# Six-axis robot for panel handling

## Who needs it and why
Makers of large, thin panels still lift them out of racks by hand. They need a six-axis industrial robot arm on its own pedestal, with a vacuum fork, that takes a leaning panel and lays it flat. The same arm will be sold with heavier tools.

## Arm
- Payload: 166 kg at the flange, tool included
- Reach: 2,654 mm from the foot's axis to the wrist centre
- Ranges, axes 1 to 6: ±180°; 60° back to 80° forward; −150° to +146.5°; ±360°; ±135°; ±360°
- Speeds, axes 1 to 6: 125, 115, 121, 180, 173 and 260°/s

## Panels
- Up to 20 kg, 1.5 m high and 1.8 m wide
- 120 mm free behind each panel in the rack
- Gripped within 1 s of contact
- Fork tips sag no more than 20 mm with a panel held flat

## Safety and care
- Arm and panel stay up when power fails
- If control is lost, running past the ends of axes 1 to 3 at full speed must not break the arm
- Clean cell: no lubricant on panels; lubricant changed without opening a joint
- The cell builder supplies the fence

## Must fit
- Arm's foot 840 mm above the floor, the cell's common height
- Floor space 2.2 m by 1.6 m; total mass up to 2,800 kg
- Customers' tools: 50 H7 recess, six M10 on a 125 mm circle and six on 92 mm, two 10 H7 pin holes on the 125 mm circle
- Existing cabinet with six servo drives, 400 V three-phase and 24 V; compressed air at 4.9 bar

## Business
- 300 a year
- Factory cost: €45,000 without the cabinet
- Tooling: up to €300,000
- We are a machine builder with our own machining and gear cutting. We cannot grind gear teeth.

---

## What the shoulder has to lift

The worst load on axis 2 (J2) comes with the arm stretched forward. The payload then hangs 2.63 m from the shoulder: 166 × 9.81 × 2.63 = 4.28 kN m. The links beyond the shoulder weigh about 400 kg by estimate, centred 1.1 m out, and add 4.3 kN m. That makes 8.6 kN m.

A drive that carries this alone needs about twice the motor and reducer. I use a 6 kW motor, a 185:1 cycloidal reducer and a bought nitrogen spring instead. The spring pulls on a pin 210 mm from the shoulder's axis. At 80° forward it gives 24 kN on a 203 mm lever, or 4.9 kN m. The drive keeps 3.7 kN m against its rated 4.8. With the arm upright, spring and pin are in line with the axis and the torque is nil, as it should be.

At J3 the payload is 1.55 m out and gives 2.5 kN m. Forearm and wrist bring the sum to about 3.5, so J3 takes the same motor and reducer. Buying one size twice serves the cost aim. J1 lifts nothing. Its inertia is about 3,000 kg m² by estimate, rotor and gears included, and its 9,800 N m peak reaches 125°/s in 0.67 s.

## A serial arm, not a parallelogram

A parallel link would let the J3 motor sit at the shoulder. But a parallelogram collapses where its crank lines up with the lower arm, and J3 must turn through 296.5°. So the motor goes on the elbow, and J2 carries it.

The links are 250 mm from J1 to the shoulder, 1,092 mm to the elbow, then 250 mm across and 1,305 mm along the forearm.

## Keeping three motors out of the wrist

Three 10 kg motors at the wrist would add 30 × 9.81 × 1.25 = 370 N m to J2 and J3, and would make the wrist bulky. I put them at the elbow, behind the forearm. Each turns one of three concentric shafts through a spur pair. J4's reducer sits at the forearm's nose. J5 and J6 go on through bevel gears to reducers in the wrist.

The price is coupling: J5's motor must also follow J4, and J6's must follow both. In the worst combination J6's motor turns at 3,990 rpm, and its limit is 4,000.

J4 and J5 are rated 960 and 980 N m. A 166 kg load alone may therefore lie 0.59 m from the wrist centre. The wrist's own weight takes a little of that, so I allow 0.55 m, which is 0.32 m ahead of the flange. J6's 490 N m allows 0.30 m off its axis.

The spur gears at the elbow reach over 21 m/s. Quenching would warp their teeth, and we can't grind them afterwards. They are 42CrMo4, hobbed last and then nitrided by a supplier. The three slower spur gears in the wrist carry more flank pressure and are case hardened.

## Iron below, aluminium above

Base, turret and lower arm are ductile iron, for stiffness where the moments are largest. From the elbow outward the housings are A356-T6, because J2 lifts every kilogram there.

All are sand cast. At 300 a year patterns burden the tooling budget far less than dies of this size, and welding such hollow shapes from plate costs labour on every arm. Sand casting asks for 1.1 to 1.5° of draft, about 3 mm of stock on milled faces, and openings through which cores are held and cleared. The pedestal has only straight members, so it is welded from S235 tube and plate. It is stress relieved before its seat is milled.

The motor hood is moulded ABS, 3 mm thick. With 300 a year to pay for its mould, it is the weakest tooling case.

## Half a turn each way, with a hard stop

A fixed block and a lug on the turret, 32 and 37 mm wide where they meet at 293 mm radius, would take 13° out of J1's full circle. So the lug pushes a slider that has 45 mm free to each side before it meets a buffer.

J1 and J2 have crash buffers of 100 kN over 75 mm: 7.5 kJ each, of which J2's rear one can use 6.7. J1 brings an estimated 7.3 kJ. J3's buffers take 100 kN over 30 mm, or 3 kJ, and its worst case comes close to that.

## A harness through 296°

Cables rise through J1's hollow reducer, in a tube with a 96 mm bore, and run inside the lower arm. At the elbow they lie as a flat bundle in a U between the arm's hub and a curved guide. The U rolls along the guide as J3 turns, so the cable length stays constant. Its mean radius is 71 mm. The innermost 8 mm cable bends at 64 mm, eight diameters.

## A fork thin enough for the rack

Four aluminium bars, 1,900 mm long, carry 16 cups. Cup, bar, bracket, edge sensor and screw head stack to 29 + 30 + 6 + 30 + 4 = 99 mm. A 60 mm deep bar would sag far less, but would stack to 129 mm and miss the gap.

The 80 × 30 mm section has a second moment of 92,000 mm⁴. Under its own weight and a quarter of the panel, its tip sags 13 mm.

If the bars' hollow cells carried the vacuum, they would hold about 11 l, and a 100 l/min ejector would need over 6 s. The section therefore has a 6 mm channel in a middle web. Hoses, channels and cups then hold about 1.1 l: 1.1 / 100 × 60 × ln 2.5 = 0.6 s. At 1,200 bars a year the special extrusion is worth its die.

Each 76 mm cup holds 272 N at 0.6 bar, more than the panel's whole weight of 196 N. All 16 are there to support it across its area.

## Assembly and service

Turret, J1 reducer and base are joined upside down, then set on the pedestal. J2's gearing, the empty gas spring and the lower arm follow, and the spring is charged once pinned. Forearm, shafts, gears and elbow are built on the bench and hung on the arm. The wrist's shafts slide into splines. Fork, boxes and harness come last.

Each gear room has a filling port and an outlet that can be reached from outside. J2 and J3 are greased through a plugged hole in the lower arm's covers.

## Check against the brief

- **Payload:** within rated torque by estimate, with the load centre within 0.55 m of the wrist centre and 0.30 m of J6's axis. At that limit J2 carries 4.3 kN m at full stretch and about 4.5 with the lower arm 30° back and the forearm level, where the spring adds to the load. J3 carries 4.1. Both are rated 4.8. J2's 6% reserve and the 64 N m that J4 has left for the wrist rest on estimated weights, which must be worked out before this counts as met. The shoulder bearing's tilting moment at J1's peak is estimated at 10.8 kN m of 11 allowed, so this needs testing first, and J1's peak must be lowered if it fails.
- **Reach:** met at J2's 80° limit: 250 + 1,092 × sin 80° + 1,329 = 2,654 mm. A lower arm of 1,075 mm would reach that only when level, and at the limit it would fall 17 mm short.
- **Speeds:** met, with almost no margin on J5 and J6: 3,950 and 3,990 rpm of 4,000.
- **Ranges:** met by the bare arm, of which they are asked. With this fork and its hose, J4 and J6 are held to half a turn each way. That is still 2 × 180 = 360° on each, so the fork loses no attitude, but some moves must unwind the hose first.
- **Panels:** the cups cover 1,288 × 1,246 mm, inside the panel. Panel and fork ask about 600 N m of J5's 980. Met.
- **Rack gap:** met, 99 mm of 120.
- **Sag:** 13 mm from the bars alone; cups, edge sensors, plate and joints add some. To be tested.
- **Grip time:** 0.6 s calculated at a steady 100 l/min. The flow falls as the vacuum deepens, so the ejector's curve must go into the sum; then to be tested.
- **Power failure:** met for the arm: J2's brake holds 60 × 185 = 11.1 kN m against about 4.5 at most. If the spring loses its gas the load is up to 9.2, which a 45 N m brake, with 8.3, would let sink. The larger brake is 144 mm across and fits inside the motor's 190 mm square. The spring's pressure must still be checked at service, because J2's drive is rated for only 4.8. Of the other brakes J4's has the least to spare: 15 × 3 × 36.75 = 1,650 N m against 960. The suction valve keeps the vacuum without current; how long is to be tested, and if too short, the fork needs a vacuum tank.
- **Overrun:** missed at J1 by calculation, otherwise to be tested. J1's buffers stop the arm with 100 × 0.293 = 29.3 kN m. That tilts the shoulder bearing by 2.2 + 8.6 × 29.3 / 9.8 = 28 kN m, and an emergency stop allows 22. J1 needs softer buffers with a longer stroke, to be worked out with their room on the base. The model below still lacks them, and that holds up its release. They must take about 8 kJ: a load 0.32 m ahead of the flange adds 0.5 × 166 × (3.20² − 2.88²) × 2.18² = 0.8 kJ to the 7.3. J3 has the least reserve: that load adds 0.4 kJ there, so its sum must be redone, and its buffers lengthened if it passes 3 kJ. A full backward crush there dents the forearm box's cover, so the box must be moved clear.
- **Lubricant:** outside ports met; tightness of the seals to be tested.
- **Foot height:** met, 840 mm.
- **Floor space:** met, 1.97 × 1.41 m over the feet, of 2.2 × 1.6.
- **Mass:** estimated at 2,315 kg. The stiff turret may add some 7%, still inside the limit. To be weighed.
- **Flange and supplies:** flange met: 50 H7 recess, six M10 each on 125 and 92 mm, two 10 H7 holes on 125. The cabinet isn't shown to suit: J1 to J3 draw 21 A each, 53 at peak, J4 to J6 7 and 19, and 24 V must give 8.5 A. These must be checked against its drives and supply. The ejector takes air at the given 4.9 bar.
- **Cost and tooling:** not costed. Shared motors and reducers, sand castings and the welded pedestal serve them, but quotes for parts, patterns, the hood's mould and the bars' die must settle both before release.
- **Collisions:** the fork can touch a turret cable in some poses, and J1's motor when J3 folds far back, which the controller must forbid.

design.py (build123d, millimetres) builds the pieces and their assembly, and ends with product, the parts list, where each made piece names the folder of its shop programs. Its other words: bodies: what moves as one, the first standing still; joins: how the copies of a body hold; joints: a tree, each at 0 in the pose drawn; stops: copies that meet at the end of a range; loops: pins that close a linkage; couples: gears, screws, belts and cables; followers: pushed along until they touch; cables: drawn only; order: each copy with the way it comes from, and how far; show: about six seconds of the product at work; stands: false if it is held, hung or bolted down; mounted: what a wall, door or bench holds; pushed: stays until it is moved on; yearly: how many are made in a year; spec: the ratings, loads, sizes and flows of such a product; drives: what moves each axis; tools: tool points with their payload. Part 1 of 5:

FILE: design.py
"""Six-axis industrial robot of the 166 kg, 2,654 mm class on its pedestal, with a four-bar vacuum fork."""

import math
from collections import defaultdict, namedtuple
from contextlib import contextmanager
from functools import cache
from itertools import accumulate

from build123d import *


# ---------------------------------------------------------------- axes and pose
# In each link's frame +x is forward, +y is the side of the shoulder motor.
PEDESTAL_H = 840
SHOULDER_X, SHOULDER_Z = 250, 810
ARM_L = 1092  # with J2 at its 80 degree limit the wrist's centre is 2,654 from J1
ELBOW_RISE, FOREARM_L = 250, 1305
HAND_L = 225
SWIVEL, LEAN, DROOP, ROLL, BEND, TWIST = 10, 27.5, 50.5, 99, 82, 147
RANGES = {"J1": (-180, 180), "J2": (-60, 80), "J3": (-150, 146.5), "J4": (-360, 360), "J5": (-135, 135), "J6": (-360, 360)}
ELBOW_ZERO = 10  # J3 counts from the stretched arm
POSE = {"J1": SWIVEL, "J2": LEAN, "J3": 90 - LEAN + DROOP - ELBOW_ZERO, "J4": ROLL, "J5": BEND, "J6": TWIST}

# ---------------------------------------------------------------- shop standards
DRAFT, FACE_DRAFT = 1.5, 1.1  # of cast walls, and of wide faces
STOCK, REAM_STOCK, LEAD = 3, 0.25, 0.5  # stock for milling and for reaming, lead-in chamfer
EDGE_BREAK = 1  # the chamfer on cut edges of plates and castings that a hand meets
SLIP, WIDE_SLIP = 0.05, 0.16  # play of a spigot, and of one that is over 250 across or joins two castings
PRESS, TIGHT, SNUG, LIGHT = 0.04, 0.025, 0.015, 0.01  # interference of a pressed shaft, a keyed one, diamond pin or large bearing, a small bearing, one of 20 bore or less
PUSH, SLIDE = 0.03, 0.02  # play of a pilot that centres gearing or of a seat that a keyed gear is pushed onto, and of a bearing's sliding ring
BRUSHED_R = 0.3  # the edges of bent sheet that is too long for the tumbler are brushed round in the flat
DIAMOND_LAND = 0.15  # of a diamond pin's diameter; with a pilot's play, its hole may lie 0.1 nearer or further
PIN_COLLAR, COLLAR_SUNK = 2, 2.2  # a diamond pin's collar, as wide as thick, is shut in a counterbore in the joint, so the pin can't walk
CORD = 3  # O-rings, squeezed by a fifth in a rebate at the mouth of a pilot or in a groove of a reducer's face
PITCH = {3: 0.5, 4: 0.7, 5: 0.8, 6: 1, 8: 1.25, 10: 1.5, 12: 1.75, 16: 2, 20: 2.5, 24: 3}
CLEAR = {3: 3.4, 4: 4.5, 5: 5.5, 6: 6.6, 8: 9, 10: 11, 12: 13.5, 16: 17.5, 20: 22}
HEADS = {3: (5.5, 2.5), 4: (7, 3), 5: (8.5, 4), 6: (10, 5), 8: (13, 6), 10: (16, 8), 12: (18, 10), 16: (24, 14), 20: (30, 17)}  # ISO 4762
WASHERS = {6: (6.4, 12, 1.6), 8: (8.4, 21, 4), 10: (10.5, 20, 2), 12: (13, 24, 2.5)}
BEARINGS = {"6802": (15, 24, 5), "HK1812": (15, 24, 12), "6002": (15, 32, 9), "6202": (15, 35, 11), "6004": (20, 42, 12), "16006": (30, 55, 9), "6807": (35, 47, 7), "6907": (35, 55, 10),
            "6010": (50, 80, 16), "6911": (55, 80, 13), "6011": (55, 90, 18), "WS22208": (40, 80, 28)}
CIRCLIPS = {35: (33, 1.6), 40: (37.5, 1.85), 55: (52, 2), 24: (25.2, 1.3), 32: (33.7, 1.3)}  # DIN 471 on shafts, then DIN 472 in bores: groove diameter and width
KEYS = {14: (5, 1.9, 1.1), 20: (6, 2.5, 1.5), 35: (10, 3.7, 2.3), 55: (16, 4.7, 2.3)}  # DIN 6885-3 by shaft: width, depth in the shaft, height above it
WAYS = {"+X": (1, 0, 0), "-X": (-1, 0, 0), "+Y": (0, 1, 0), "-Y": (0, -1, 0), "+Z": (0, 0, 1), "-Z": (0, 0, -1)}
UP = (Align.CENTER, Align.CENTER, Align.MIN)


# ---------------------------------------------------------------- sketch and feature helpers
def side(way, x=0, y=0, z=0):
    """The plane of a face that looks that way."""
    return Plane((x, y, z), x_dir=(0, 1, 0) if "X" in way else (1, 0, 0), z_dir=WAYS[way])


def shifted(plane, x=0, y=0, z=0):
    return Plane(plane.location * Pos(x, y, z))


def radial(plane, radius, angle, z=0):
    """The plane that touches a cylinder about this plane's normal; its y runs along the cylinder."""
    return Plane(plane.location * Rot(0, 0, angle) * side("+X", radius, 0, z).location)


def polar(radius, angle):
    return radius * math.cos(math.radians(angle)), radius * math.sin(math.radians(angle))


def ring(count, circle, start=0):
    return [polar(circle / 2, start + 360 * k / count) for k in range(count)]


def four(x, y):
    return [(x, y), (-x, y), (-x, -y), (x, -y)]


def oblong(x0, y0, x1, y1, r):
    return [(x0, y0, r), (x1, y0, r), (x1, y1, r), (x0, y1, r)]


def corner_arcs(corners):
    """For each corner (x, y, radius) of a polygon: where its rounding starts, peaks and ends."""
    arcs = []
    for k, corner in enumerate(corners):
        here, r = Vector(corner[:2]), corner[2] if len(corner) > 2 else 0
        a, b = ((Vector(corners[i % len(corners)][:2]) - here).normalized() for i in (k - 1, k + 1))
        half = math.radians(a.get_angle(b)) / 2
        arcs.append((here + a * (r / math.tan(half)), here + (a + b).normalized() * (r / math.sin(half) - r), here + b * (r / math.tan(half))) if r else (here,) * 3)
    return arcs


def shrunk(corners, inset):
    """A convex polygon with its sides moved inward."""
    centres = [Vector(corner[:2]) for corner in corners]
    moved = []
    for k, (here, corner) in enumerate(zip(centres, corners)):
        a, b = ((centres[i % len(centres)] - here).normalized() for i in (k - 1, k + 1))
        at = here + (a + b) * (inset / a.cross(b).length)
        moved.append((at.X, at.Y, *[r - inset for r in corner[2:]]))
    return moved


def outline(corners):
    """A polygon with rounded corners."""
    arcs, edges = corner_arcs(corners), []
    for (start, peak, end), following in zip(arcs, arcs[1:] + arcs[:1]):
        if (end - start).length > 1e-6:
            edges.append(Edge.make_three_point_arc(start, peak, end))
        if (following[0] - end).length > 1e-6:
            edges.append(Edge.make_line(end, following[0]))
    face = Face(Wire(edges))
    return face if face.normal_at().Z > 0 else outline(corners[::-1])


def spun(plane, corners):
    """A half section (r, z, rounding) revolved about the plane's normal."""
    return plane * Solid.revolve(Plane.XZ * outline(corners), 360, Axis.Z)


def rod(plane, d, z0, z1):
    return Solid.make_cylinder(d / 2, z1 - z0, plane.offset(z0))


def prism(plane, corners, z0, z1):
    return Solid.extrude(plane.offset(z0) * outline(corners), plane.z_dir * (z1 - z0))


def slab(plane, shape, z0, z1, edge):
    """An outline drawn to both sides of a parting plane with draft, its far edges rounded, or bevelled if edge is negative."""
    face = outline(shape) if isinstance(shape, list) else shape
    with BuildPart() as part:
        for z in (z0, z1):
            if z:
                half = Solid.extrude(face, (0, 0, z))
                walls = [f for f in half.faces() if abs(f.normal_at().Z) < 0.5]
                half = half.draft(walls, Plane.XY, math.copysign(DRAFT, z))
                rim = half.faces().sort_by(Axis.Z)[-(z > 0)].edges()
                add(half.fillet(edge, rim) if edge > 0 else half.chamfer(-edge, None, rim) if edge else half)
    return plane * part.solid()


def roofed(plane, z0, z1, reach):
    """The room between two faces that stand across the parting plane (y = 0) and have draft; they come to z0 and z1 at this reach from it."""
    rise = reach * math.tan(math.radians(FACE_DRAFT))
    section = [(0, z0 - rise), (2 * reach, z0 + rise), (2 * reach, z1 - rise), (0, z1 + rise), (-2 * reach, z1 - rise), (-2 * reach, z0 + rise)]
    return plane * prism(Plane.YZ, section, -2 * reach, 2 * reach)


def cut(*tools):
    add(list(tools), mode=Mode.SUBTRACT)


# Machined features. Each lies on a plane whose normal points out of the metal.
class Facing(namedtuple("Facing", "at box stock", defaults=[STOCK])):
    """A joint face, milled right across."""

    def solids(self):
        return [prism(self.at, oblong(*self.box, 0), 0, self.stock + 1)]


class Band(Facing):
    """A seat milled across a wider face, between two steps."""


class Pocket(namedtuple("Pocket", "at box r depth")):
    """A rectangular pocket, seat or keyseat."""

    def solids(self):
        return [prism(self.at, oblong(*self.box, self.r), -self.depth, 1)]


class Spot(namedtuple("Spot", "at d core stock", defaults=[0, STOCK])):
    """A round or ring-shaped seat on a cast face."""

    def solids(self):
        return [spun(self.at, oblong(self.core / 2, 0, self.d / 2, self.stock + 1, 0))]


class BackFace(Spot):
    """A ring behind a flange, for its screws' heads."""


class Rim(namedtuple("Rim", "at d")):
    """The broken edge round a milled boss or flange."""

    def solids(self):
        r = self.d / 2
        return [spun(self.at, [(r - 2 * EDGE_BREAK, EDGE_BREAK), (r + EDGE_BREAK, -2 * EDGE_BREAK), (r + EDGE_BREAK, EDGE_BREAK)])]


class BackRim(Rim):
    """The broken edge behind a flange."""


class Bore(namedtuple("Bore", "at d depth core sealed fit lead island", defaults=[0, False, True, LEAD, 0])):
    """A pilot or bearing seat, H7, with its lead-in; core is the hole that the casting brings, island a boss that stays in its middle."""

    def solids(self):
        r, mouth, lead = self.d / 2, -0.8 * CORD * self.sealed, self.lead * self.fit
        rebate = [(r + 1.3 * CORD, mouth), (r + 1.3 * CORD, 0)] if self.sealed else []
        return [spun(self.at, [(self.island / 2, -self.depth), (r, -self.depth), *([(r, mouth - lead)] if lead else []), (r + lead, mouth), *rebate, (self.island / 2, 0)])]


class Holes(namedtuple("Holes", "at points d depth thread thread_depth pitch reamed sunk", defaults=[0, 0, 0, False, None])):
    """Drilled holes, tapped, reamed or counterbored; sunk is (diameter, depth, metal above the plane)."""

    def solids(self):
        r = (self.d - REAM_STOCK * self.reamed) / 2
        wide, deep, top = self.thread / 2, self.thread_depth, 0
        if self.reamed:
            wide, deep = self.d / 2, self.depth - 0.02
        if self.sunk:
            wide, deep, top = self.sunk[0] / 2, *self.sunk[1:]
        mouth = [(r, -deep), (wide, -deep), (wide, top + 1)] if wide else [(r, 1)]
        hole = spun(Plane.XY, [(0, -self.depth - 0.6 * r), (r, -self.depth), *mouth, (0, top + 1)])
        return [shifted(self.at, *p) * hole for p in self.points]


def tapped(at, points, m, depth, pitch=None):
    pitch = pitch or PITCH[m]
    return Holes(at, points, m - pitch, depth + 3 * pitch, m, depth, pitch)


def cleared(at, points, m, depth, sunk=None):
    return Holes(at, points, CLEAR[m], depth + 1, sunk=sunk)


def reamed(at, points, d, depth):
    return Holes(at, points, d, depth + 2, reamed=True)


def collar_seat(at, hole, d):
    return Bore(shifted(at, *hole), d + 2 * PIN_COLLAR + 1, COLLAR_SUNK, fit=False)


def zero_hole(at):
    """At a joint's zero, one of these in each of its two links stand side by side and take a two-pin gauge"""
    return reamed(at, [(0, 0)], 6, 8)


def machine(features):
    if features:
        cut(*[tool for feature in features for tool in feature.solids()])


class Round(namedtuple("Round", "start outside inside grooves", defaults=[(), ()])):
    """A turned piece along z: steps (diameter, z at which it ends) outside and inside, and grooves."""

    def outer(self):
        edges = [0, *(d / 2 for d, _ in self.outside), 0]
        points = []
        for r0, r1, z in zip(edges, edges[1:], [self.start, *(z for _, z in self.outside)]):
            c = min(LEAD, abs(r1 - r0) / 3)
            points += [(r0, z), (r1 - c, z), (r1, z + c)] if r1 > r0 else [(r0, z - c), (r0 - c, z), (r1, z)]
        return points[1:-1]

    def inner(self):
        steps = self.inside or [(0, self.outside[-1][1])]
        points = [(d / 2, z) for (d, end), begin in zip(steps, [self.start, *(z for _, z in steps)]) for z in (begin, end)]
        (r0, z0), (r1, z1) = points[0], points[-1]
        return [*([(r0 + LEAD, z0), (r0, z0 + LEAD)] if r0 else [(0, z0)]), *points[1:-1], *([(r1, z1 - LEAD), (r1 + LEAD, z1)] if r1 else [(0, z1)])]


Groove = namedtuple("Groove", "seat z d width")
Key = namedtuple("Key", "shaft z length")
Keyway = namedtuple("Keyway", "width reach z0 z1")
Teeth = namedtuple("Teeth", "module count z0 z1")
BACKLASH, HOB_ROOM = 0.04, 10  # of the module, on each gear; the relief into which a spline's hob runs out
LAND = 0.1  # ground off a drawn tube where a seal runs, within the seal's h11


def turn(shape):
    revolve(Plane.XZ * outline(shape.outer() + shape.inner()[::-1]), Axis.Z)
    for seat, z, d, width in shape.grooves:
        cut(spun(Plane.XY, oblong(d / 2, z, seat / 2 + math.copysign(1, seat - d), z + width, 0)))


def clip_groove(seat, z):
    return Groove(seat, z, *CIRCLIPS[seat])


def hob_relief(teeth):
    return Groove(tip(teeth), teeth.z0 - HOB_ROOM, teeth.module * (teeth.count - 2.6), HOB_ROOM)


def run_out(bore, way, width):
    """The groove into which the slotting tool runs at the end of a blind keyway."""
    return Groove(bore, way.z1, math.ceil(math.hypot(2 * way.reach, way.width) + 0.5), width)


def seal_land(seal, z):
    """The plunge-ground track of a shaft seal that starts at z."""
    return Groove(seal[0], z - 3, seal[0] - LAND, seal[2] + 6)


def keyseat(key):
    width, depth, _ = KEYS[key.shaft]
    return Pocket(side("+X", key.shaft / 2, 0, key.z), (-width / 2, -key.length / 2, width / 2, key.length / 2), width / 2, depth)


def hub_keyway(shaft, z0, z1):
    width, _, height = KEYS[shaft]
    return Keyway(width, shaft / 2 + height + 0.1, z0, z1)


def keyway(way):
    return prism(Plane.XY, oblong(0, -way.width / 2, way.reach, way.width / 2, 0), way.z0, way.z1)


def half_tooth(module, count, radius):
    """Half the angle that a 20 degree involute tooth takes at this radius."""
    involute = lambda a: math.tan(a) - a
    base = module * count / 2 * math.cos(math.radians(20))
    return math.degrees((math.pi / 2 - BACKLASH) / count + involute(math.radians(20)) - involute(math.acos(min(base / radius, 1))))


def tooth_gaps(teeth):
    """What the hob takes from a blank; a tooth stands on +x."""
    m, n = teeth.module, teeth.count
    radii, edges = [m * (n / 2 + k) for k in (-1.25, 0, 1.1)], []
    flank = lambda k, way: [polar(r, 360 * k / n + way * half_tooth(m, n, r)) for r in radii]
    for k in range(n):
        rising, falling = flank(k, -1), flank(k, 1)[::-1]
        edges += [Edge.make_three_point_arc(*rising), Edge.make_line(rising[-1], falling[0]), Edge.make_three_point_arc(*falling), Edge.make_line(falling[-1], flank(k + 1, -1)[0])]
    return Solid.extrude(Pos(0, 0, teeth.z0) * Face(Wire.make_circle(radii[-1] + m), [Wire(edges)]), (0, 0, teeth.z1 - teeth.z0))


def spline_bore(teeth):
    """The section that the broach cuts for a hobbed involute spline."""
    m, n = teeth.module, teeth.count
    radii, play = [m * (n / 2 + k) for k in (-0.75, 0, 0.6, 1.25)], math.degrees(2 * SLIDE / (m * n))
    return [polar(r, 360 * k / n + way * (half_tooth(m, n, r) + play)) for k in range(n) for way in (-1, 1) for r in radii[::-way]]


def tip(teeth):
    return teeth.module * (teeth.count + 2)


def meshed(wheel, pinion, direction, wheel_turn=0):
    """The turn at which a pinion, standing in that direction from its wheel, is in mesh."""
    return direction + 180 + (180 + (direction - wheel_turn) * wheel.count) / pinion.count


# The wrist's neck is lofted through rows of sections.
def cross_section(x, half_y, half_z, n):
    """The outline across x: n = 2 is an ellipse, 3 is fuller. Both halves have draft from the parting at y = 0."""
    lean, edges = half_y * math.tan(math.radians(2 * DRAFT)), []
    for way in (1, -1):
        rays = [polar(1, 15 * k) for k in range(13)]
        shares = [(c / (abs(c) ** n + abs(s) ** n) ** (1 / n), s / (abs(c) ** n + abs(s) ** n) ** (1 / n)) for c, s in rays]
        points = [Vector(x, way * half_y * s, (half_z - lean * s) * c) for c, s in shares]
        edges.append(Edge.make_spline(points, [Vector(0, way * end * half_y, -lean) * (math.pi / 12) for end in (1, -1)], parameters=list(range(13)), scale=False))
    return Wire(edges)


def sculpted(rows):
    return Solid.make_loft([cross_section(*row) for row in rows])


# ---------------------------------------------------------------- motors and reducers: catalogue sizes, insides
Plug = namedtuple("Plug", "name socket d length rise")  # a straight one has no rise; no two on one motor or splitter fit the same socket
MAIN_PLUGS = Plug("Main power plug", 36, 46, 70, 42), Plug("Main encoder plug", 16, 22, 42, 30)
WRIST_PLUGS = Plug("Wrist power plug", 21, 28, 70, 0), Plug("Wrist encoder plug", 16, 22, 50, 0)
TRUNK_PLUGS = Plug("Trunk power plug", 36, 46, 75, 0), Plug("Trunk signal plug", 22, 28, 60, 0)
PLUG_DEPTH = 14
Motor = namedtuple("Motor", "square flange body cap_d cap pilot bolts screw shaft shaft_l collar key end_screw plugs")
MAIN = Motor(190, 20, 215, 154, 75, 130, ring(4, 215, 45), 12, 35, 79, 10, Keyway(10, 20.5, 14, 56), 12, MAIN_PLUGS)
SMALL = Motor(130, 14, 155, 90, 54, 110, ring(4, 145, 45), 8, 22, 45, 8, Keyway(6, 13.5, 11, 37), 8, WRIST_PLUGS)

# z = 0 is the case's mounting face, +z the output side.
Reducer = namedtuple("Reducer", "ratio flange_d flange body_d back front out_d out hole case_bolts case_screw out_bolts out_screw face_seal")
RV_SWIVEL = Reducer(33.14, 485, 35, 410, 40, 75, 360, 90, 150, ring(16, 450, 11.25), 12, ring(12, 300, 15), 16, 256)
RV_ARM = Reducer(185, 334, 30, 284, 45, 70, 250, 85, 40, ring(16, 310, 11.25), 12, ring(12, 196, 15), 16, 130)
RV_ROLL = Reducer(36.75, 250, 25, 212, 25, 62, 190, 80, 62, ring(12, 231, 15), 8, [polar(82, a + b) for a in range(0, 360, 90) for b in (-15, 15)], 10, 110)
RV_BEND = Reducer(81, 208, 20, 170, 24, 46, 140, 52, 35, ring(12, 190, 15), 8, ring(10, 108, 18), 10, 122)  # its carrier is screwed right through, so the seal lies outside the screws
RV_TWIST = Reducer(57, 160, 15, 128, 15, 32, 110, 38, 20, ring(16, 146, 11.25), 6, ring(6, 80, 30), 12, 40)

# A little past each end of their ranges J1 to J3 meet a buffer that crushes at a steady force and is renewed after a crash.
Buffer = namedtuple("Buffer", "d length kilonewtons stroke")
BUFFER, BUFFER_Y = Buffer(60, 110, 100, 75), -45
ELBOW_BUFFER, ELBOW_BUFFER_Y = Buffer(60, 44, 100, 30), -46


def buffer_thread(at):
    return tapped(at, [(0, 0)], 10, 17)


def motor_seat(at, motor, wall, core):
    """The screws' holes are blind, so that no grease passes the O-ring."""
    return [Bore(at, motor.pilot, wall, core, sealed=True), tapped(at, motor.bolts, motor.screw, motor.screw + 11)._replace(depth=motor.screw + 14)]


# ---------------------------------------------------------------- pedestal
POST, POST_WALL, POST_R = 240, 10, 15
POST_X, POST_Y = [-460 + 480 * k for k in range(4)], 440
SILL_W, SILL_H = 300, 160
TOP_T, FOOT_T = 30, 20
SEAT_T, SEAT_Y = TOP_T - 2, 380  # after welding and stress relief a band of the top is milled flat for the robot's foot
TOP_CHAMFER = TOP_T - SEAT_T + EDGE_BREAK  # it outlasts the milling of that band
POST_L = PEDESTAL_H - SEAT_T - SILL_H - FOOT_T
LONG_SILL, CROSS_SILL = POST_X[-1] - POST_X[0], 2 * POST_Y
TOP = oblong(POST_X[0] - 140, -POST_Y - 135, POST_X[-1] + 140, POST_Y + 135, 20)
FOOT, ANCHOR_AT, JACK_AT = oblong(40, -80, 265, 80, 12), (225, 38), (190, -38)
FOOT_CUTS = [cleared(side("+Z", z=FOOT_T), [ANCHOR_AT], 20, FOOT_T), tapped(side("+Z", z=FOOT_T), [JACK_AT], 20, FOOT_T + 5)]
POST_CUTS = [Holes(side("+X", POST / 2, 0, 60), [(0, 0)], 6, POST_WALL + 1)]  # vent for welding
SILL_CUTS = [Holes(side("+Y", 0, SILL_W / 2), [(0, 0)], 6, POST_WALL + 1)]  # vent for welding

# ---------------------------------------------------------------- base; its tunnel points to +x
BASE_X, BASE_Y, BASE_T, BASE_SKIN = 390, 355, 45, 12
BASE = [(sx * x, sy * y, r) for sx, sy, way in ((1, 1, 1), (-1, 1, -1), (-1, -1, 1), (1, -1, -1))
        for x, y, r in [(BASE_X, BASE_Y, 80), (190, BASE_Y, 100), (110, BASE_Y - 25, 100)][::way]]
BASE_HOLLOW = [(sx * x, sy * y, r) for sx, sy, way in ((1, 1, 1), (-1, 1, -1), (-1, -1, 1), (1, -1, -1))
               for x, y, r in [(BASE_X - 15, 195, 15), (315, 195, 30), (195, BASE_Y - 40, 30)][::way]]
BASE_BOLTS, BASE_PINS = four(345, 240) + four(275, 310), [(-220, -325), (220, -325)]
NECK_R, NECK_H, FLOOR_Z = 254, 146, 70
SWIVEL_Z = 185  # the turret's seat on the reducer
FLOOR_TOP = SWIVEL_Z - RV_SWIVEL.out + 5
TUNNEL_W, TUNNEL_H, TUNNEL_WALL = 230, 96, 20
TUBE_SEAT = 105
PANEL_AT = Plane(Pos(BASE_X + 6, 0, -STOCK) * Rot(0, -DRAFT, 0) * side("+X", 0, 0, TUNNEL_H / 2).location)
PANEL, PANEL_T, PANEL_SCREWS = oblong(-112, -42, 112, 42, 6), 3, four(103, 28)
POWER_AT, SIGNAL_AT, AIR_AT, GLAND_AT = (-48, -5), (20, -5), (64, -22), (64, 14)
PANEL_HOLES = [(POWER_AT, 63), (SIGNAL_AT, 32), (AIR_AT, 20), (GLAND_AT, 20)]
PANEL_EARTH = (-5, 29)
PANEL_CUTOUTS = [*[(at, d + 0.4) for at, d in PANEL_HOLES], *[(at, CLEAR[6]) for at in PANEL_SCREWS], (PANEL_EARTH, 5)]
ROOF, ROOF_T = side("+Z", z=TUNNEL_H), BASE_SKIN + 1
BLOCK_X, EARTH_AT = 302, (345, POWER_AT[0])  # harness clamp and earth stud
BLOCK_SCREWS = [(BLOCK_X, -60), (BLOCK_X, 60)]
EYEBOLTS = four(335, 300)  # threads for lifting
DRAIN_AT, DRAIN_PORT = polar(95, 30), side("+Y", 283, TUNNEL_W / 2 - 1.5, 66)  # the J1 reducer's oil drains below it, through a hose to a plug in the tunnel's side
# J1's stop: the turret's lug pushes a slider along its rod until that meets a buffer, 2 degrees past either half turn.
STOP_Y, STOP_ROD_D, STOP_ROD_Z, STOP_BUFFER_Z, STOP_TRACK = 293, 40, 74, 128, BASE_T - 2
SLIDER_L, SLIDER_W, SLIDER_H, NOSE_L, NOSE_H, SLIDER_FREE = 70, 60, 116, 32, 40, 45
BUFFER_X = SLIDER_L / 2 + SLIDER_FREE + BUFFER.length
EAR_X, EAR_T, EAR_H = BUFFER_X - (STOP_BUFFER_Z + STOCK) * math.tan(math.radians(DRAFT)), 60, 160
EARS = [oblong(x, 135, x + EAR_T, STOP_Y + 42, 8) for x in (EAR_X, -EAR_X - EAR_T)]
SWIVEL_BUFFERS = [Plane(Pos(way * BUFFER_X, STOP_Y, STOP_BUFFER_Z) * Rot(0, way * (DRAFT - 90), 0)) for way in (1, -1)]
STOP_CLIP = math.floor(EAR_X + EAR_T)
STOP_ROD = Round(-STOP_CLIP - 6, [(STOP_ROD_D - 0.2, STOP_CLIP + 6)], grooves=[clip_groove(STOP_ROD_D, z) for z in (STOP_CLIP, -STOP_CLIP - CIRCLIPS[STOP_ROD_D][1])])
SLIDER, SLIDER_NOSE = (oblong(-length / 2, -SLIDER_W / 2, length / 2, SLIDER_W / 2, 3) for length in (SLIDER_L, NOSE_L))
SLIDER_LIFT = 0.3  # above its track, which keeps it upright
SLIDER_CUTS = [Bore(side("+X", SLIDER_L / 2, 0, STOP_ROD_Z - STOP_TRACK - SLIDER_LIFT), STOP_ROD_D, SLIDER_L + 0.5)]
BASE_CUTS = [
    cleared(side("+Z", z=BASE_T), BASE_BOLTS, 20, BASE_T + STOCK),
    reamed(side("+Z", z=BASE_T), BASE_PINS, 16, BASE_T + STOCK),
    tapped(side("+Z", z=BASE_T), EYEBOLTS, 20, BASE_T + STOCK + 5),
    Facing(side("-Z"), (-BASE_X - 8, -BASE_Y - 2, BASE_X + 8, BASE_Y + 2)),
    collar_seat(side("-Z"), (BASE_PINS[1][0], -BASE_PINS[1][1]), 16),
    Spot(side("-Z", z=FLOOR_Z), 332, 268),
    cleared(side("-Z", z=FLOOR_Z), RV_SWIVEL.out_bolts, 16, FLOOR_TOP - FLOOR_Z),
    Spot(side("+Z", z=FLOOR_TOP), 400, 350),
    Bore(side("+Z", z=FLOOR_TOP), RV_SWIVEL.out_d, 5, 230),
    Spot(side("+Z", z=FLOOR_TOP - 10), 150, 90),
    Bore(side("+Z", z=FLOOR_TOP - 10), TUBE_SEAT, 25, 95),
    *[Spot(side("+Z", x, y, BASE_T - 2), 44, 0, 2) for x, y in BASE_BOLTS],
    tapped(PANEL_AT, PANEL_SCREWS, 6, 12),
    cleared(ROOF, BLOCK_SCREWS, 6, ROOF_T),
    tapped(ROOF, [EARTH_AT], 8, ROOF_T + 3),
    tapped(side("-Z", z=FLOOR_Z - STOCK), [(DRAIN_AT[0], -DRAIN_AT[1])], 10, 23, 1),
    tapped(DRAIN_PORT, [(0, 0)], 10, 23, 1),
    Pocket(side("+Z", 0, STOP_Y, STOP_TRACK + 20), (22 - BUFFER_X, -SLIDER_W / 2 - 1, BUFFER_X - 22, 75), 11, 20),
    *[Holes(side(way, x, STOP_Y, STOP_ROD_Z), [(0, 0)], STOP_ROD_D, EAR_T + 1) for way, x in (("+X", EAR_X + EAR_T), ("-X", -EAR_X - EAR_T))],
    *[buffer_thread(at) for at in SWIVEL_BUFFERS],
    zero_hole(radial(Plane.XY, NECK_R + 0.5, 160, NECK_H - 15)),
]

# ---------------------------------------------------------------- turret; parted at y = 0
DRUM_R, SKIRT_R, SKIRT_Z, DECK_Z, IRON_WALL = 288, 260, 151, 300, 12
SWIVEL_WHEEL, SWIVEL_PINION, SWIVEL_MOTOR_ANGLE = Teeth(3, 132, 0, 25), Teeth(3, 28, 243, 272), 130
SWIVEL_MOTOR = polar(SWIVEL_WHEEL.module * (SWIVEL_WHEEL.count + SWIVEL_PINION.count) / 2, SWIVEL_MOTOR_ANGLE)
STOOL_AT = side("+Z", *SWIVEL_MOTOR, DECK_Z)
BARREL_R, BARREL_Y, BACK_Y = 230, 175, -60
REDUCER_Y = -15  # the seat of the shoulder's and the elbow's reducer
SHOULDER = side("+Y", SHOULDER_X, 0, SHOULDER_Z)
SHOULDER_SEAT, SHOULDER_MOTOR = side("-Y", SHOULDER_X, REDUCER_Y, SHOULDER_Z), SHOULDER.offset(130)
COLUMN, COLUMN_Y = [(85, 245, 40), (250, 245, 40), (275, 500, 200), (420, 700, 45), (250, 860, 45), (50, 740, 45), (85, 560, 200)], 150
COLUMN_ROOM = [(105, 440, 28), (255, 440, 28), (263, 505, 100), (400, 700, 30), (70, 740, 30), (98, 560, 200)]
# The column spreads to the drum's rim, between these two sections (height, outline).
HAUNCH = [(290, [(80, 0), (86, -205, 30), (205, -185, 70), (305, 0, 220), (190, 215, 70), (87, 250, 30)]), (660, [(90, 0), (92, -50, 18), (300, -46, 25), (320, 0, 60), (300, 135, 40), (95, 142, 30)])]
ROOF_Z = 272  # the gear room's ceiling
SWIVEL_LUG, SWIVEL_LUG_Y = oblong(-26, EAR_H - 3, 26, 265, 11), 316  # it meets J1's stop
TRUNNION_X, BALANCER_Y, CRANK = -230, -117, 210  # the balancer lies between horn and lower arm, 90 from the middle of the shoulder's bearings
HORN, HORN_Y = [(-350, 700, 105), (200, 660, 40), (200, 1015, 40), (-350, 920, 105)], 62
HORN_ROOM = [(-190, 702, 20), (120, 679, 20), (120, 926, 20), (-190, 926, 20)]
# The cores of column and horn each have a print in the drag and, out of line with it, one in the cope that holds them down, clocks and vents them.
CorePrint = namedtuple("CorePrint", "way x z d reach")
COLUMN_PRINTS = CorePrint("-Y", 165, 430, 90, 205), CorePrint("+Y", 140, 540, 60, 240)  # the cope's prints leave windows on the near side
HORN_PRINTS = CorePrint("-Y", -50, 835, 100, 110), CorePrint("+Y", -97, 770, 70, 120)
PIVOT_BORE, PIVOT_SEAT, PIVOT_W = BEARINGS["WS22208"]
YOKE_GAP, YOKE_POST = 134, [(0, 72, 40), (50, 97, 9), (50, 113, 9), (0, 126, 60), (-50, 113, 9), (-50, 97, 9)]  # two posts on the horn carry the plate of the balancer's outer trunnion
YOKE_SCREWS, YOKE_PINS = [(0, -101), (0, 101)], [(-25, -103), (-25, 103)]
TRUNNION_NEAR, TRUNNION_FAR = side("+Y", TRUNNION_X, HORN_Y - 2, SHOULDER_Z), side("-Y", TRUNNION_X, BALANCER_Y + YOKE_GAP / 2, SHOULDER_Z)
YOKE_FACE = TRUNNION_FAR.offset(YOKE_GAP)
CAP_D, CAP_SCREWS = 160, ring(4, 136, 45)
STOP_R, STOP_ANGLES = 275, {1: -33, -1: 126}  # where J2's dog is half way through the forward buffer's stroke, and through the rear one's
STOP_BACK = BUFFER.length - BUFFER.stroke / 2 + 25  # from there to the buffer's seat, along the dog's way


def by_stop(way, radius, height, rounding):
    """A corner at this height over the seat of J2's forward (1) or rear (-1) buffer."""
    (x, z), (u, v) = polar(radius, STOP_ANGLES[way]), polar(height - STOP_BACK, STOP_ANGLES[way] + 90 * way)
    return SHOULDER_X + x + u, SHOULDER_Z + z + v, rounding


LUG = [(200, 432, 20), (587, 494, 25), (585, 700, 12), (557, 700, 12), (552, 548, 20), by_stop(1, 328, 0, 20), by_stop(1, 150, 0, 20), (200, 650, 20)]
LUG_RECESS = [(325, 478, 16), (425, 495, 14), (348, 570, 16)]
REAR_LUG = [by_stop(-1, 228, 0, 10), by_stop(-1, 316, 0, 10), (-125, 950, 10), (-30, 915, 10)]
HORN_NOTCH = [by_stop(-1, radius, height, 4) for radius, height in ((238, -8), (340, -8), (340, 135), (238, 135))]
SHOULDER_BUFFERS = [Plane(Pos(SHOULDER_X, 0, SHOULDER_Z) * Rot(0, -angle, 0) * Pos(0, 0, -way * STOP_BACK) * Rot(way * DRAFT, 0, 0) * Pos(STOP_R - 1, BUFFER_Y, 0) * Rot(90 - 90 * way, 0, 0))
                    for way, angle in STOP_ANGLES.items()]
TURRET_EYEBOLT = Plane(Pos(80, 20, 994.5) * Rot(0, -10, 0))
SPLITTER_SCREWS = [(0, -62), (0, 62)]
TURRET_SPLITTER = side("+Y", -15, HORN_Y, 800)
SEAL_AT = side("-Z", z=287)
DECK = Plane(Pos(0, -DRUM_R, DECK_Z + 2) * Rot(FACE_DRAFT, 0, 0) * Pos(0, DRUM_R, 0))  # its far half, as cast
SWIVEL_PORTS = [(-110, -150), (55, -150)]  # filler and vent: reducer and spur stage, whose nitrided teeth reach 14 m/s, share a bath of oil ISO VG 150
ARM_OUTLET = [(0, -125)]  # J2 and J3 are greased through the lower arm's hubs, and the old grease leaves beside their motors
DECK_CLAMP = shifted(DECK, 0, -200)
TURRET_CUTS = [
    Spot(side("-Z", z=SKIRT_Z), 2 * SKIRT_R + 6, 480, 8),
    Bore(side("-Z", z=SKIRT_Z), RV_SWIVEL.flange_d + 7, SWIVEL_Z - SKIRT_Z, 474, fit=False),
    Spot(side("-Z", z=SWIVEL_Z), RV_SWIVEL.flange_d - 17, 396),
    Bore(side("-Z", z=SWIVEL_Z), RV_SWIVEL.body_d, 38, 400, sealed=True),
    Pocket(STOOL_AT.offset(11), (-103, -103, 103, 103), 28, 11),
    *motor_seat(STOOL_AT, MAIN, 20, 120),
    Spot(SEAL_AT, 142, 100),
    Bore(SEAL_AT, 130, 12, 110),
    Spot(SHOULDER_SEAT, 350, 270),
    Bore(SHOULDER_SEAT, RV_ARM.body_d, 48, 274, sealed=True),
    Spot(TRUNNION_FAR, 96, 56, 2),
    Bore(TRUNNION_FAR, PIVOT_SEAT - TIGHT, PIVOT_W, 68),
    *[Spot(shifted(YOKE_FACE, *at), 100) for at in YOKE_SCREWS],
    Spot(SHOULDER_MOTOR, 340, 110),
    *motor_seat(SHOULDER_MOTOR, MAIN, 22, 120),
    Spot(TRUNNION_NEAR, CAP_D + 10, 90, 2),
    tapped(side("-Z", z=SWIVEL_Z), RV_SWIVEL.case_bolts, 12, 23),
    tapped(SHOULDER_SEAT, RV_ARM.case_bolts, 12, 24),
    tapped(TRUNNION_NEAR, CAP_SCREWS, 6, 12),
    tapped(YOKE_FACE, YOKE_SCREWS, 16, 34),
    reamed(YOKE_FACE, YOKE_PINS, 10, 15),
    *[buffer_thread(at) for at in SHOULDER_BUFFERS],
    tapped(TURRET_EYEBOLT, [(0, 0)], 16, 27)._replace(depth=31),
    zero_hole(radial(Plane.XY, SKIRT_R, 160 - 180, SKIRT_Z + 15)),
    zero_hole(radial(SHOULDER, BARREL_R - 0.5, 0, -40)),
    tapped(TURRET_SPLITTER, SPLITTER_SCREWS, 6, 15),
    tapped(DECK_CLAMP, [(0, 0)], 8, 10),
    tapped(SHOULDER_MOTOR, ARM_OUTLET, 10, 22, 1),
    tapped(DECK, SWIVEL_PORTS, 10, 12, 1)._replace(depth=DECK_Z + 10 - ROOF_Z),
]
CENTRE_GEAR_Z, CENTRE_SCREWS = 240, ring(6, 135)
CENTRE_GEAR = Round(0, [(tip(SWIVEL_WHEEL), 25)], [(RV_SWIVEL.hole, 4), (118, 13), (366, 25)])
CENTRE_GEAR_CUTS = [cleared(side("+Z", z=13), CENTRE_SCREWS, 8, 9)]
CABLE_TUBE = Round(FLOOR_Z, [(TUBE_SEAT + 2 * PRESS, FLOOR_TOP - 10), (110, 280), (TUBE_SEAT, 318)], [(96, 318)])
MAIN_KEYWAY, SMALL_KEYWAY = Keyway(10, 20.8, 0, 50), Keyway(6, 13.8, 0, 32)
SWIVEL_SHAFT = Round(0, [(54, 198), (55 + SNUG, 218), (62, SWIVEL_PINION.z0), (tip(SWIVEL_PINION), SWIVEL_PINION.z1)], [(MAIN.shaft, 72), (13.5, 119), (20, SWIVEL_PINION.z1)],
                     [run_out(MAIN.shaft, MAIN_KEYWAY, 8)])
STOOL_FLOAT = 1.5  # behind the support bearing's sliding outer ring; the motor's own bearing locates the shaft
SWIVEL_STOOL_H, ELBOW_STOOL_H, STOOL_W, STOOL_SPIGOT = 220, 140, 202, 8


def stool_cuts(height):
    top, foot = side("+Z", z=height), side("-Z", z=-STOOL_SPIGOT)
    return [Facing(top, (-102, -102, 102, 102)), Bore(top, MAIN.pilot, 24, 120, sealed=True), Holes(top, MAIN.bolts, 14.5, height / 2 + 1),
            Spot(foot, 150, 70), Spot(side("-Z"), 270, MAIN.pilot - PUSH, STOOL_SPIGOT), Bore(foot, 90 + SLIDE, BEARINGS["6011"][2] + STOOL_FLOAT, 78), Holes(side("-Z"), MAIN.bolts, 14.5, height / 2 + 1)]


# ---------------------------------------------------------------- lower arm: x along it, y forward, z toward the reducers
def arm_end(x, r, first, last, lead_in, lead_out):
    """Corners of an outline that runs round a joint between two angles, and on along its tangents by (length, next radius)."""
    step = (last - first) / 3
    tangent = lambda angle, way, length, blend: (*map(sum, zip((x, 0), polar(r, angle), polar(length, angle + 90 * way))), blend)
    around = [(x + u, v, r) for u, v in (polar(r / math.cos(math.radians(step / 2)), first + step * (k + 0.5)) for k in range(3))]
    return [tangent(first, -1, *lead_in), *around, tangent(last, 1, *lead_out)]


ARM_Y, ARM_HALF, ARM_EDGE, ARM_WALL = -210, 69, 42, 9
ARM_FOOT_R, ARM_HEAD_R = 235, 185
ARM_OUTLINE = arm_end(0, ARM_FOOT_R, 118, 315, (400, 330), (248, 260)) + arm_end(ARM_L, ARM_HEAD_R, -148, 72, (76, 130), (320, 1500))
ARM_SEAT = REDUCER_Y - RV_ARM.out - ARM_Y
ARM_FACE, ARM_WEB, ARM_BACK, ARM_MOUTH = ARM_SEAT + 6, ARM_SEAT - 22, -80, 260
HUB_BACK_D, HUB_FACE_D, PLUG_PAD_D = 320, 276, 68
COVER_D, COVER_SCREWS = 316, ring(8, 290, 22.5)
PLUG_AT, PLUG_D, ARM_PORT = (ARM_L - 250, 62), 50, 70
COVER_HOLES = [((0, 0), PLUG_D), *[(at, CLEAR[10]) for at in COVER_SCREWS]]  # the grease gun passes the middle one
COVER_CUTS = [Rim(side("+Z", z=PANEL_T), COVER_D)]
ARM_HEAD = side("+Z", ARM_L)
DOGS = [side("+Z", *polar(STOP_R, 33), ARM_FACE), shifted(ARM_HEAD, *polar(212, 147.5), ARM_FACE)]  # of J2 and J3; each meets its buffers about 2 degrees past the range
DOG_D, DOG_SUNK, DOG_POST, DOG_POST_TOP = 50, 55, 90, 82
CRANK_FACE, CRANK_BACK = side("+Z", 0, -CRANK, 72), side("-Z", 0, -CRANK, -72)  # the balancer's pin is pressed in from the back, through a post that ties both walls
CRANK_POST, CRANK_SEAT, CRANK_SUNK = 84, 50, 55
HUB_CLAMP_R, HUB_CLAMP_ANGLE, HUB_CLAMP_TURN = 166, 122, 23  # where the elbow's loop is fast to the arm
HUB_CLAMP = Plane(ARM_HEAD.location * Rot(0, 0, HUB_CLAMP_ANGLE) * Pos(HUB_CLAMP_R, 0, 72) * Rot(0, 0, HUB_CLAMP_TURN))
ARM_PORTS = [side("-X", -ARM_FOOT_R), side("+X", ARM_L + ARM_HEAD_R)]
ARM_TOOLING = [(262, 258), (262, 0), (ARM_L - 145, 200)]
ARM_CUTS = [
    Holes(side("+Z", z=73), ARM_TOOLING, 18, 146),
    *[f for x in (0, ARM_L) for f in (Spot(side("-Z", x, 0, ARM_BACK), 330, 240), Bore(side("-Z", x, 0, ARM_BACK), ARM_MOUTH, 28, 254), Spot(side("-Z", x, 0, ARM_WEB), 221, 168))],
    *[f for x in (0, ARM_L) for f in (Spot(side("+Z", x, 0, ARM_FACE), 284), Bore(side("+Z", x, 0, ARM_FACE), RV_ARM.out_d, 6))],
    *[f for at in DOGS for f in (Spot(at, DOG_POST - 2), Bore(at, DOG_D, DOG_SUNK))],
    Bore(CRANK_BACK, CRANK_SEAT + 8, 2 * CRANK_FACE.origin.Z - CRANK_SUNK, fit=False),
    Bore(CRANK_BACK.offset(CRANK_SUNK - 2 * CRANK_FACE.origin.Z), CRANK_SEAT + 1, 3, fit=False),  # it starts the pin
    Spot(CRANK_FACE, CRANK_POST + 4),
    Bore(CRANK_FACE, CRANK_SEAT, CRANK_SUNK - 2),
    Spot(HUB_CLAMP, 30),
    Spot(side("+Z", *PLUG_AT, 72), 74),
    Bore(side("+Z", *PLUG_AT, 72), PLUG_D, 18, fit=False),
    *[f for x in (0, ARM_L) for f in (Rim(side("-Z", x, 0, ARM_BACK), HUB_BACK_D), Rim(side("+Z", x, 0, ARM_FACE), HUB_FACE_D))],
    *[Rim(at, DOG_POST_TOP) for at in DOGS], Rim(CRANK_FACE, CRANK_POST), Rim(side("+Z", *PLUG_AT, 72), PLUG_PAD_D + 2),
    *[f for x in (0, ARM_L) for f in (cleared(side("+Z", x, 0, ARM_SEAT), RV_ARM.out_bolts, 16, 22), tapped(side("-Z", x, 0, ARM_BACK), COVER_SCREWS, 10, 18))],
    tapped(side("-Z", z=ARM_WEB - STOCK), [(0, 0), (ARM_L, 0)], 10, 28, 1),
    *[Holes(at.offset(-DOG_SUNK), [(0, 0)], 24, ARM_FACE - DOG_SUNK + ARM_HALF + 1) for at in DOGS],  # to vent the seat and drive the dog out
    tapped(HUB_CLAMP, [(0, 0)], 8, 36),
    zero_hole(radial(Plane.XY, 139.5, 90, 100)),
    zero_hole(radial(ARM_HEAD, 139.5, 40, 100)),
]
DOG = Round(-DOG_SUNK, [(DOG_D + 2 * PRESS, 74)])

# ---------------------------------------------------------------- balancer
# Its three pivots are sealed spherical roller bearings of 101 kN; the eye's carries 17 to 24 kN, and each trunnion's half of that.
EYE_Z = BALANCER_Y - PIVOT_W / 2 - ARM_Y - CRANK_FACE.origin.Z  # the eye's bearing over the post
CRANK_PIN = Round(-CRANK_SUNK - 6, [(CRANK_SEAT + 6, -CRANK_SUNK), (CRANK_SEAT + 2 * PRESS, 0), (47, EYE_Z), (PIVOT_BORE - SLIDE, EYE_Z + PIVOT_W + 6)], grooves=[clip_groove(PIVOT_BORE, EYE_Z + PIVOT_W)])
CRANK_PIN_CUTS = [tapped(side("-Z", z=CRANK_PIN.start), [(0, 0)], 16, 24)]  # for the puller
PIVOT_T, EYE_R, EYE_L, EYE_FLOOR = 40, 56, 95, 4  # eye and trunnion plate have one thickness
EYE = [(-EYE_L, -22, 4), *arm_end(0, EYE_R, -115, 115, (0, 0), (0, 0))[1:-1], (-EYE_L, 22, 4)]
EYE_TOP, EYE_END = side("+Z", z=PIVOT_T), side("-X", -EYE_L + 2, 0, EYE_FLOOR + PIVOT_W / 2)
EYE_CUTS = [Bore(EYE_TOP, PIVOT_SEAT - TIGHT, PIVOT_T - EYE_FLOOR), Bore(EYE_TOP.offset(EYE_FLOOR - PIVOT_T), 72, EYE_FLOOR + 0.5, fit=False),
            Facing(EYE_END, (-26, -24, 26, 24), 2), tapped(EYE_END, [(0, 0)], 24, 30, 2)]
YOKE_PLATE = [(way * x, way * y, r) for way in (1, -1) for x, y, r in ((60, 0, 120), (45, 109, 8), (0, 121, 55), (-45, 109, 8))]
YOKE_PLATE_CUTS = [Bore(side("-Z"), PIVOT_SEAT - TIGHT, PIVOT_W), Bore(side("-Z", z=PIVOT_W), 72, 3, fit=False), cleared(side("-Z"), YOKE_SCREWS, 16, PIVOT_T),
                   reamed(side("-Z"), [(x, -y) for x, y in YOKE_PINS], 10, 16), collar_seat(side("-Z"), (YOKE_PINS[1][0], -YOKE_PINS[1][1]), 10)]
CAN_D, CAN_BORE, CAN_FRONT, CAN_BACK, CAN_COLLAR = 120, 63, 145, 240, 136  # the nitrogen spring; z runs back from its trunnions
CAN_FLOAT = 1  # to either side between the trunnions' bearings, so that the eye sets its plane
ROD_D, ROD_STUD, ROD_SHOULDER, PISTON = 36, 44, 111, 30  # the shoulder counts from the eye's centre
ROD_L = SHOULDER_X - TRUNNION_X - CRANK - ROD_SHOULDER + CAN_BACK - 20 - PISTON  # 15 of its 295 of travel are left with J2's buffer crushed

# ---------------------------------------------------------------- elbow and forearm
ELBOW_R, ELBOW_STOOL = 176, side("+Y", y=66)
ELBOW_SEAT = side("-Y", y=REDUCER_Y)
MOTORS_X, SPLIT_X, CASE_X, ROOT_X, NOSE_X = 150, 182, 288, 305, 965
FORE = side("+X", z=ELBOW_RISE)  # the forearm's axis
CASE = [(-130, -126, 85), (0, -140, 200), (216, -120, 40), (216, 50, 100), (160, 206, 45), (0, 219, 200), (-130, 211, 36)]
CASE_SCREWS, CASE_PINS = [(92, -108), (175, -105), (180, 60), (112, 190), (36, 197), (-113, 50), (-86, -92)], [(-52, -116), (72, 195)]
# A lug under the gear case is screwed from the front to a pad on the root web, and keeps the lower rim shut with the forearm over the back
CASE_LUG, CASE_LUG_X, CASE_LUG_SCREWS = oblong(0, -165, 58, -125, 12), 214, [(14, -151), (44, -151)]
LUG_PAD = oblong(165, ELBOW_RISE + CASE_LUG[0][1] - 4, SPLIT_X + 4.5, 125, 4)
RIM_SCREWS = [(-122, 150), (-60, 206)]  # they close the narrow rim round the J4 motor
Stage = namedtuple("Stage", "angle wheel pinion")  # spur stages of the wrist drives
PINION_X = MOTORS_X + SMALL.collar
STAGES = {"J4": Stage(110, Teeth(2, 105, 243, 259), Teeth(2, 35, 84, 102)), "J5": Stage(52, Teeth(2, 88, 214, 230), Teeth(2, 52, 55, 73)),
          "J6": Stage(-11, Teeth(2, 82, 188, 204), Teeth(2, 52, 29, 47))}
STAGE_AT = {name: polar(s.wheel.count + s.pinion.count, s.angle) for name, s in STAGES.items()}
WRIST_MOTORS = {name: side("-X", MOTORS_X, y, ELBOW_RISE + z) for name, (y, z) in STAGE_AT.items()}
WEB = [(165, 40, 12), (165, 275, 12), (-250, 275, 30), (-250, 96, 30), (-120, 40, 12)]
WEB_Y, ELBOW_SPLITTER = (-12, 36), side("+Y", -190, 36, 185)
ROOT_WEB, ROOT_WEB_Y = [(100, -20, 12), (174, -20, 12), (181, 125, 12), (165, 150, 12), (165, 288, 12), (35, 288, 30), (35, 100, 12)], (-14, 62)  # a cored box from the reducer's ring to the motors' plate
ROOT_ROOM, ROOT_WINDOW = [(58, 178, 8), (144, 102, 8), (144, 258, 8), (58, 258, 8)], side("-Y", 92, 25, 210)
CROSS_RIB, CROSS_RIB_Y = [(102, 268, 10), (165, 264, 10), (165, 313, 10), (118, 313, 20), (102, 285, 10)], (-90, 18)  # it spreads the web's pull across the plate
ELBOW_PADS = oblong(137, 160, 170, 234, 6), oblong(ELBOW_BUFFER_Y - 31, -143.5, ELBOW_BUFFER_Y + 36, -120, 6)  # J3's buffers stand behind the motors' plate and under the gear case
ELBOW_BUFFERS = [Plane(Pos(ELBOW_PADS[0][0][0], 0, 197) * Rot(0, 0, DRAFT) * side("-X", y=ELBOW_BUFFER_Y).location),
                 Plane(Pos(SPLIT_X - STOCK, ELBOW_BUFFER_Y, ELBOW_RISE + ELBOW_PADS[1][0][1]) * Rot(0, -DRAFT, 0) * side("-Z", STOCK + ELBOW_BUFFER.d / 2).location)]
# The harness rolls in a U between the lower arm's hub and a curved guide, through all of J3's range
GUIDE_R, GUIDE_W, GUIDE_Y, GUIDE_ANGLES, GUIDE_TAIL = 303, 114, -73, (73, 163), 135
GUIDE_AT = Rot(0, -GUIDE_ANGLES[1], 0) * Pos(GUIDE_R + PANEL_T, GUIDE_Y, 0) * Rot(0, -90, 0) * Rot(0, 0, 180)
GUIDE_POSTS = [radial(Plane.XZ, GUIDE_R, angle, 26) for angle in (118, 130, 142)]
GUIDE_CLAMP = Plane(Pos(15 - GUIDE_TAIL, 34, PANEL_T) * Rot(0, 0, 90))

GUIDE_CUTS = [cleared(GUIDE_CLAMP, [(0, 0)], 8, PANEL_T), *[cleared(Plane(GUIDE_AT.inverse() * at.offset(PANEL_T).location), [(0, 0)], 6, PANEL_T) for at in GUIDE_POSTS]]
HOOD_WALL, HOOD_GAP, HOOD_FRONT = 3, 1, SPLIT_X - 3
HOOD_DOME = [(17, 0.977, 0.975), (-12, 0.965, 0.953), (-40, 0.938, 0.903), (-65, 0.895, 0.82), (-85, 0.83, 0.68), (-98, 0.75, 0.5)]  # x, width, height
HOOD_NOTCH = [(-200, 0), (200, 0), (200, 193), (50, 196, 12), (50, 283, 12), (-200, 288)]
HOOD_WINDOW = oblong(-90, 0, 130, 152, 12)  # for the motor plugs
HOOD_SKIRT = [(-200, 0), (200, 0), (200, 309), (-200, 316)]  # its far side ends above the harness's guide


def rim_point(corner, share):
    """A place on the elbow housing's rim, between this corner and the next."""
    a, b = (Vector(0, *CASE[k % len(CASE)][:2]) for k in (corner, corner + 1))
    return Plane(a + (b - a) * share + Vector(SPLIT_X - 15, 0, ELBOW_RISE), x_dir=(1, 0, 0), z_dir=(b - a).cross(Vector(1, 0, 0)))


HOOD_SCREWS = [rim_point(3, 0.45), rim_point(4, 0.7), rim_point(5, 0.1), rim_point(5, 0.68)]
HOOD_CUTS = [cleared(at.offset(HOOD_GAP + HOOD_WALL), [(0, 0)], 5, HOOD_WALL + HOOD_GAP) for at in HOOD_SCREWS]
ELBOW_CUTS = [
    reamed(FORE.offset(SPLIT_X), CASE_PINS, 8, 40),
    Facing(FORE.offset(SPLIT_X), (-134, -172, 220, 222), 6),
    Bore(FORE.offset(SPLIT_X), 42 + SLIDE, 12, lead=2),
    Bore(FORE.offset(SPLIT_X - 12), 34, 2, fit=False),
    *[Bore(shifted(FORE, y, z, SPLIT_X), SMALL.pilot + 2, 20, fit=False) for y, z in STAGE_AT.values()],
    *[f for at in WRIST_MOTORS.values() for f in (Pocket(at.offset(8), (-66, -66, 66, 66), 11, 8), *motor_seat(at, SMALL, 14, 0))],
    *[Spot(side("-X", MOTORS_X, y, ELBOW_RISE + z), 21, 0, 8) for y, z in CASE_SCREWS + RIM_SCREWS],
    cleared(FORE.offset(SPLIT_X), CASE_SCREWS, 10, 40),
    cleared(FORE.offset(SPLIT_X), RIM_SCREWS, 6, 40),
    tapped(FORE.offset(SPLIT_X), CASE_LUG_SCREWS, 10, 26),
    Spot(ELBOW_SEAT, 352, 270),
    Bore(ELBOW_SEAT, RV_ARM.body_d, 47, 274, sealed=True),
    Spot(ELBOW_STOOL, 280, 110),
    *motor_seat(ELBOW_STOOL, MAIN, 34, 120),
    tapped(ELBOW_SEAT, RV_ARM.case_bolts, 12, 29),
    tapped(ELBOW_SPLITTER, SPLITTER_SCREWS, 6, 15),
    *[tapped(at, [(0, 0)], 5, 10) for at in HOOD_SCREWS],
    *[tapped(at, [(0, 0)], 6, 11) for at in GUIDE_POSTS],
    buffer_thread(ELBOW_BUFFERS[0]),
    tapped(ELBOW_STOOL, ARM_OUTLET, 10, 10, 1)._replace(depth=34),
    zero_hole(radial(Plane.XZ, ELBOW_R, ELBOW_ZERO - 40, -20)),
]
GEAR_FLOOR, ROOT_D, ROOT_PILOT, ROOT_BOLTS = 272, 250, 180, ring(12, 230, 15)
RETAINER_X, RETAINER_D, RETAINER_SCREWS = 279, 116, ring(4, 100, 45)  # it holds the J4 shaft's bearing in its seat
RETAINER_HOLES = [((0, 0), 72), *[(at, CLEAR[5]) for at in RETAINER_SCREWS]]
# The wrist's spur stages reach 21 m/s: their teeth are finish hobbed and nitrided, never quenched, and they run in oil ISO VG 150. A shaft seal closes the way along each tube, and a cap the inner one's bore.
TUBE_SEALS = {"J4": (60, 80, 8), "J5": (40, 52, 7), "J6": (22, 30, 4)}
GEAR_ROOM = [(-112, -46, 100), (-46, -112, 100), (46, -112, 40), (76, -91, 20), (200, -88, 25), (200, 32, 20), (160, 48, 14), (170, 112, 30), (144, 174, 25), (20, 180, 30), (-8, 198, 30),
             (-114, 196, 30), (-114, 84, 20), (-95, 56, 20), (-112, 24, 30)]
CASE_PORTS = [(122, 80), (140, -55)]  # to fill and to drain
CASE_BACK, RETAINER_AT = side("-X", SPLIT_X, 0, ELBOW_RISE), side("-X", RETAINER_X, 0, ELBOW_RISE)
CASE_CUTS = [
    Facing(CASE_BACK, (-134, -222, 220, 168)),
    Spot(RETAINER_AT, RETAINER_D + 4, 0, RETAINER_X - GEAR_FLOOR + 1),
    Bore(RETAINER_AT, 80 + SLIDE, 13),
    tapped(CASE_BACK, [(y, -z) for y, z in CASE_SCREWS], 10, 26),
    tapped(CASE_BACK, [(y, -z) for y, z in RIM_SCREWS], 6, 15),
    cleared(CASE_BACK, [(y, -z) for y, z in CASE_LUG_SCREWS], 10, CASE_LUG_X + STOCK - SPLIT_X),
    reamed(CASE_BACK, [(y, -z) for y, z in CASE_PINS], 8, 13), collar_seat(CASE_BACK, (CASE_PINS[1][0], -CASE_PINS[1][1]), 8),
    Spot(FORE.offset(ROOT_X), ROOT_D + 4),
    Bore(FORE.offset(ROOT_X), ROOT_PILOT, 8, island=104),
    Bore(FORE.offset(ROOT_X), *TUBE_SEALS["J4"][1:]),
    Bore(FORE.offset(ROOT_X - 8), 72, 6, fit=False),
    tapped(FORE.offset(ROOT_X), ROOT_BOLTS, 10, 22),
    *[Spot(shifted(FORE, y, z, CASE_LUG_X), 21) for y, z in CASE_LUG_SCREWS],
]
CASE_HOLES = [tapped(FORE.offset(CASE_X), CASE_PORTS, 10, 22, 1), tapped(RETAINER_AT, RETAINER_SCREWS, 5, 11), buffer_thread(ELBOW_BUFFERS[1])]
# The forearm's own frame: z along it from its root, y up.
TUBE_L, TUBE_R, ROOT_T = NOSE_X - ROOT_X, 102, 20
BOX_PADS, BOX_Y = (125, 375), 122
BOX_SCREWS = [(x, z) for z in BOX_PADS for x in (-22, 22)]
FOREARM_CLAMPS = [side("+X", TUBE_R, 0, z) for z in (215, 465)]
BAFFLE_D, BAFFLE_Z, ROLL_SEAL = 208, TUBE_L - 80, (58, 80, 8)  # it closes the J4 reducer's grease room
BAFFLE = Round(0, [(BAFFLE_D - WIDE_SLIP, 12)], [(66, 12 - ROLL_SEAL[2]), (ROLL_SEAL[1], 12)])
NOSE_GREASE = [side("-X", -ROOT_D / 2, 0, TUBE_L - 33), side("+Y", 0, ROOT_D / 2, TUBE_L - 33)]
FOREARM_CUTS = [
    Spot(side("-Z", z=-6), 200, 140, 5), Spot(side("-Z"), ROOT_D + 8, ROOT_PILOT - WIDE_SLIP, 11), BackFace(side("+Z", z=ROOT_T), ROOT_D + 4, 2 * TUBE_R + 4, 5),
    Spot(side("+Z", z=TUBE_L), ROOT_D + 8, 196, 5), Bore(side("+Z", z=TUBE_L), RV_ROLL.body_d, 27, 202, sealed=True),
    Bore(side("+Z", z=TUBE_L - 27), BAFFLE_D, TUBE_L - 27 - BAFFLE_Z, 200, fit=False),
    *[tapped(at, [(0, 0)], 10, 24, 1) for at in NOSE_GREASE],
    *[Spot(side("+Y", 0, BOX_Y, z), 84) for z in BOX_PADS],
    cleared(side("-Z"), ROOT_BOLTS, 10, ROOT_T + 1),
    tapped(side("+Z", z=TUBE_L), RV_ROLL.case_bolts, 8, 23),
    tapped(side("+Y", y=BOX_Y), [(x, -z) for x, z in BOX_SCREWS], 8, 16),
    *[tapped(at, [(0, 0)], 8, 14) for at in FOREARM_CLAMPS],
    zero_hole(radial(Plane.XY, ROOT_D / 2, 270, TUBE_L - 12)),
]

# Shafts and wheels
PINIONS = {name: Round(0, [(36, s.pinion.z0), (tip(s.pinion), s.pinion.z1)], [(SMALL.shaft, 39), (9, s.pinion.z1)], [run_out(SMALL.shaft, SMALL_KEYWAY, 6)]) for name, s in STAGES.items()}
WHEELS = {"J4": Round(243, [(tip(STAGES["J4"].wheel), 259), (72, 271), (63, RETAINER_X)], [(55, RETAINER_X)]),
          "J5": Round(214, [(tip(STAGES["J5"].wheel), 230), (52, 237), (39, 238)], [(35, 238)]),
          "J6": Round(SPLIT_X, [(27, 184), (36, 188), (tip(STAGES["J6"].wheel), 204), (36, 206)], [(20, 206)])}
WHEEL_KEYS = {"J4": Key(55, 262.5, 32), "J5": Key(35, 226, 22), "J6": Key(20, 194, 22)}
# The J5 and J6 tubes end in splines on their bevel shafts, whose z runs back from the wrist's centre; the J4 tube has a slot for the dog of its reducer's sleeve.
SPLINES, SPLINE_L = {"J5": Teeth(0.8, 40, 255, 278), "J6": Teeth(0.8, 16, 284, 306)}, 20
TUBE_END = {name: FOREARM_L - teeth.z1 + SPLINE_L for name, teeth in SPLINES.items()}
# Each spline's broach runs out into a groove, which also leaves the bevel shaft 5 of end room.
BROACHED, SPLINE_ROOM = {name: (end - SPLINE_L, end) for name, end in TUBE_END.items()}, 5
SPLINE_RELIEFS = {name: Groove(bore, BROACHED[name][0] - SPLINE_ROOM, tip(SPLINES[name]) + 1, SPLINE_ROOM) for name, bore in (("J5", 31), ("J6", 12))}
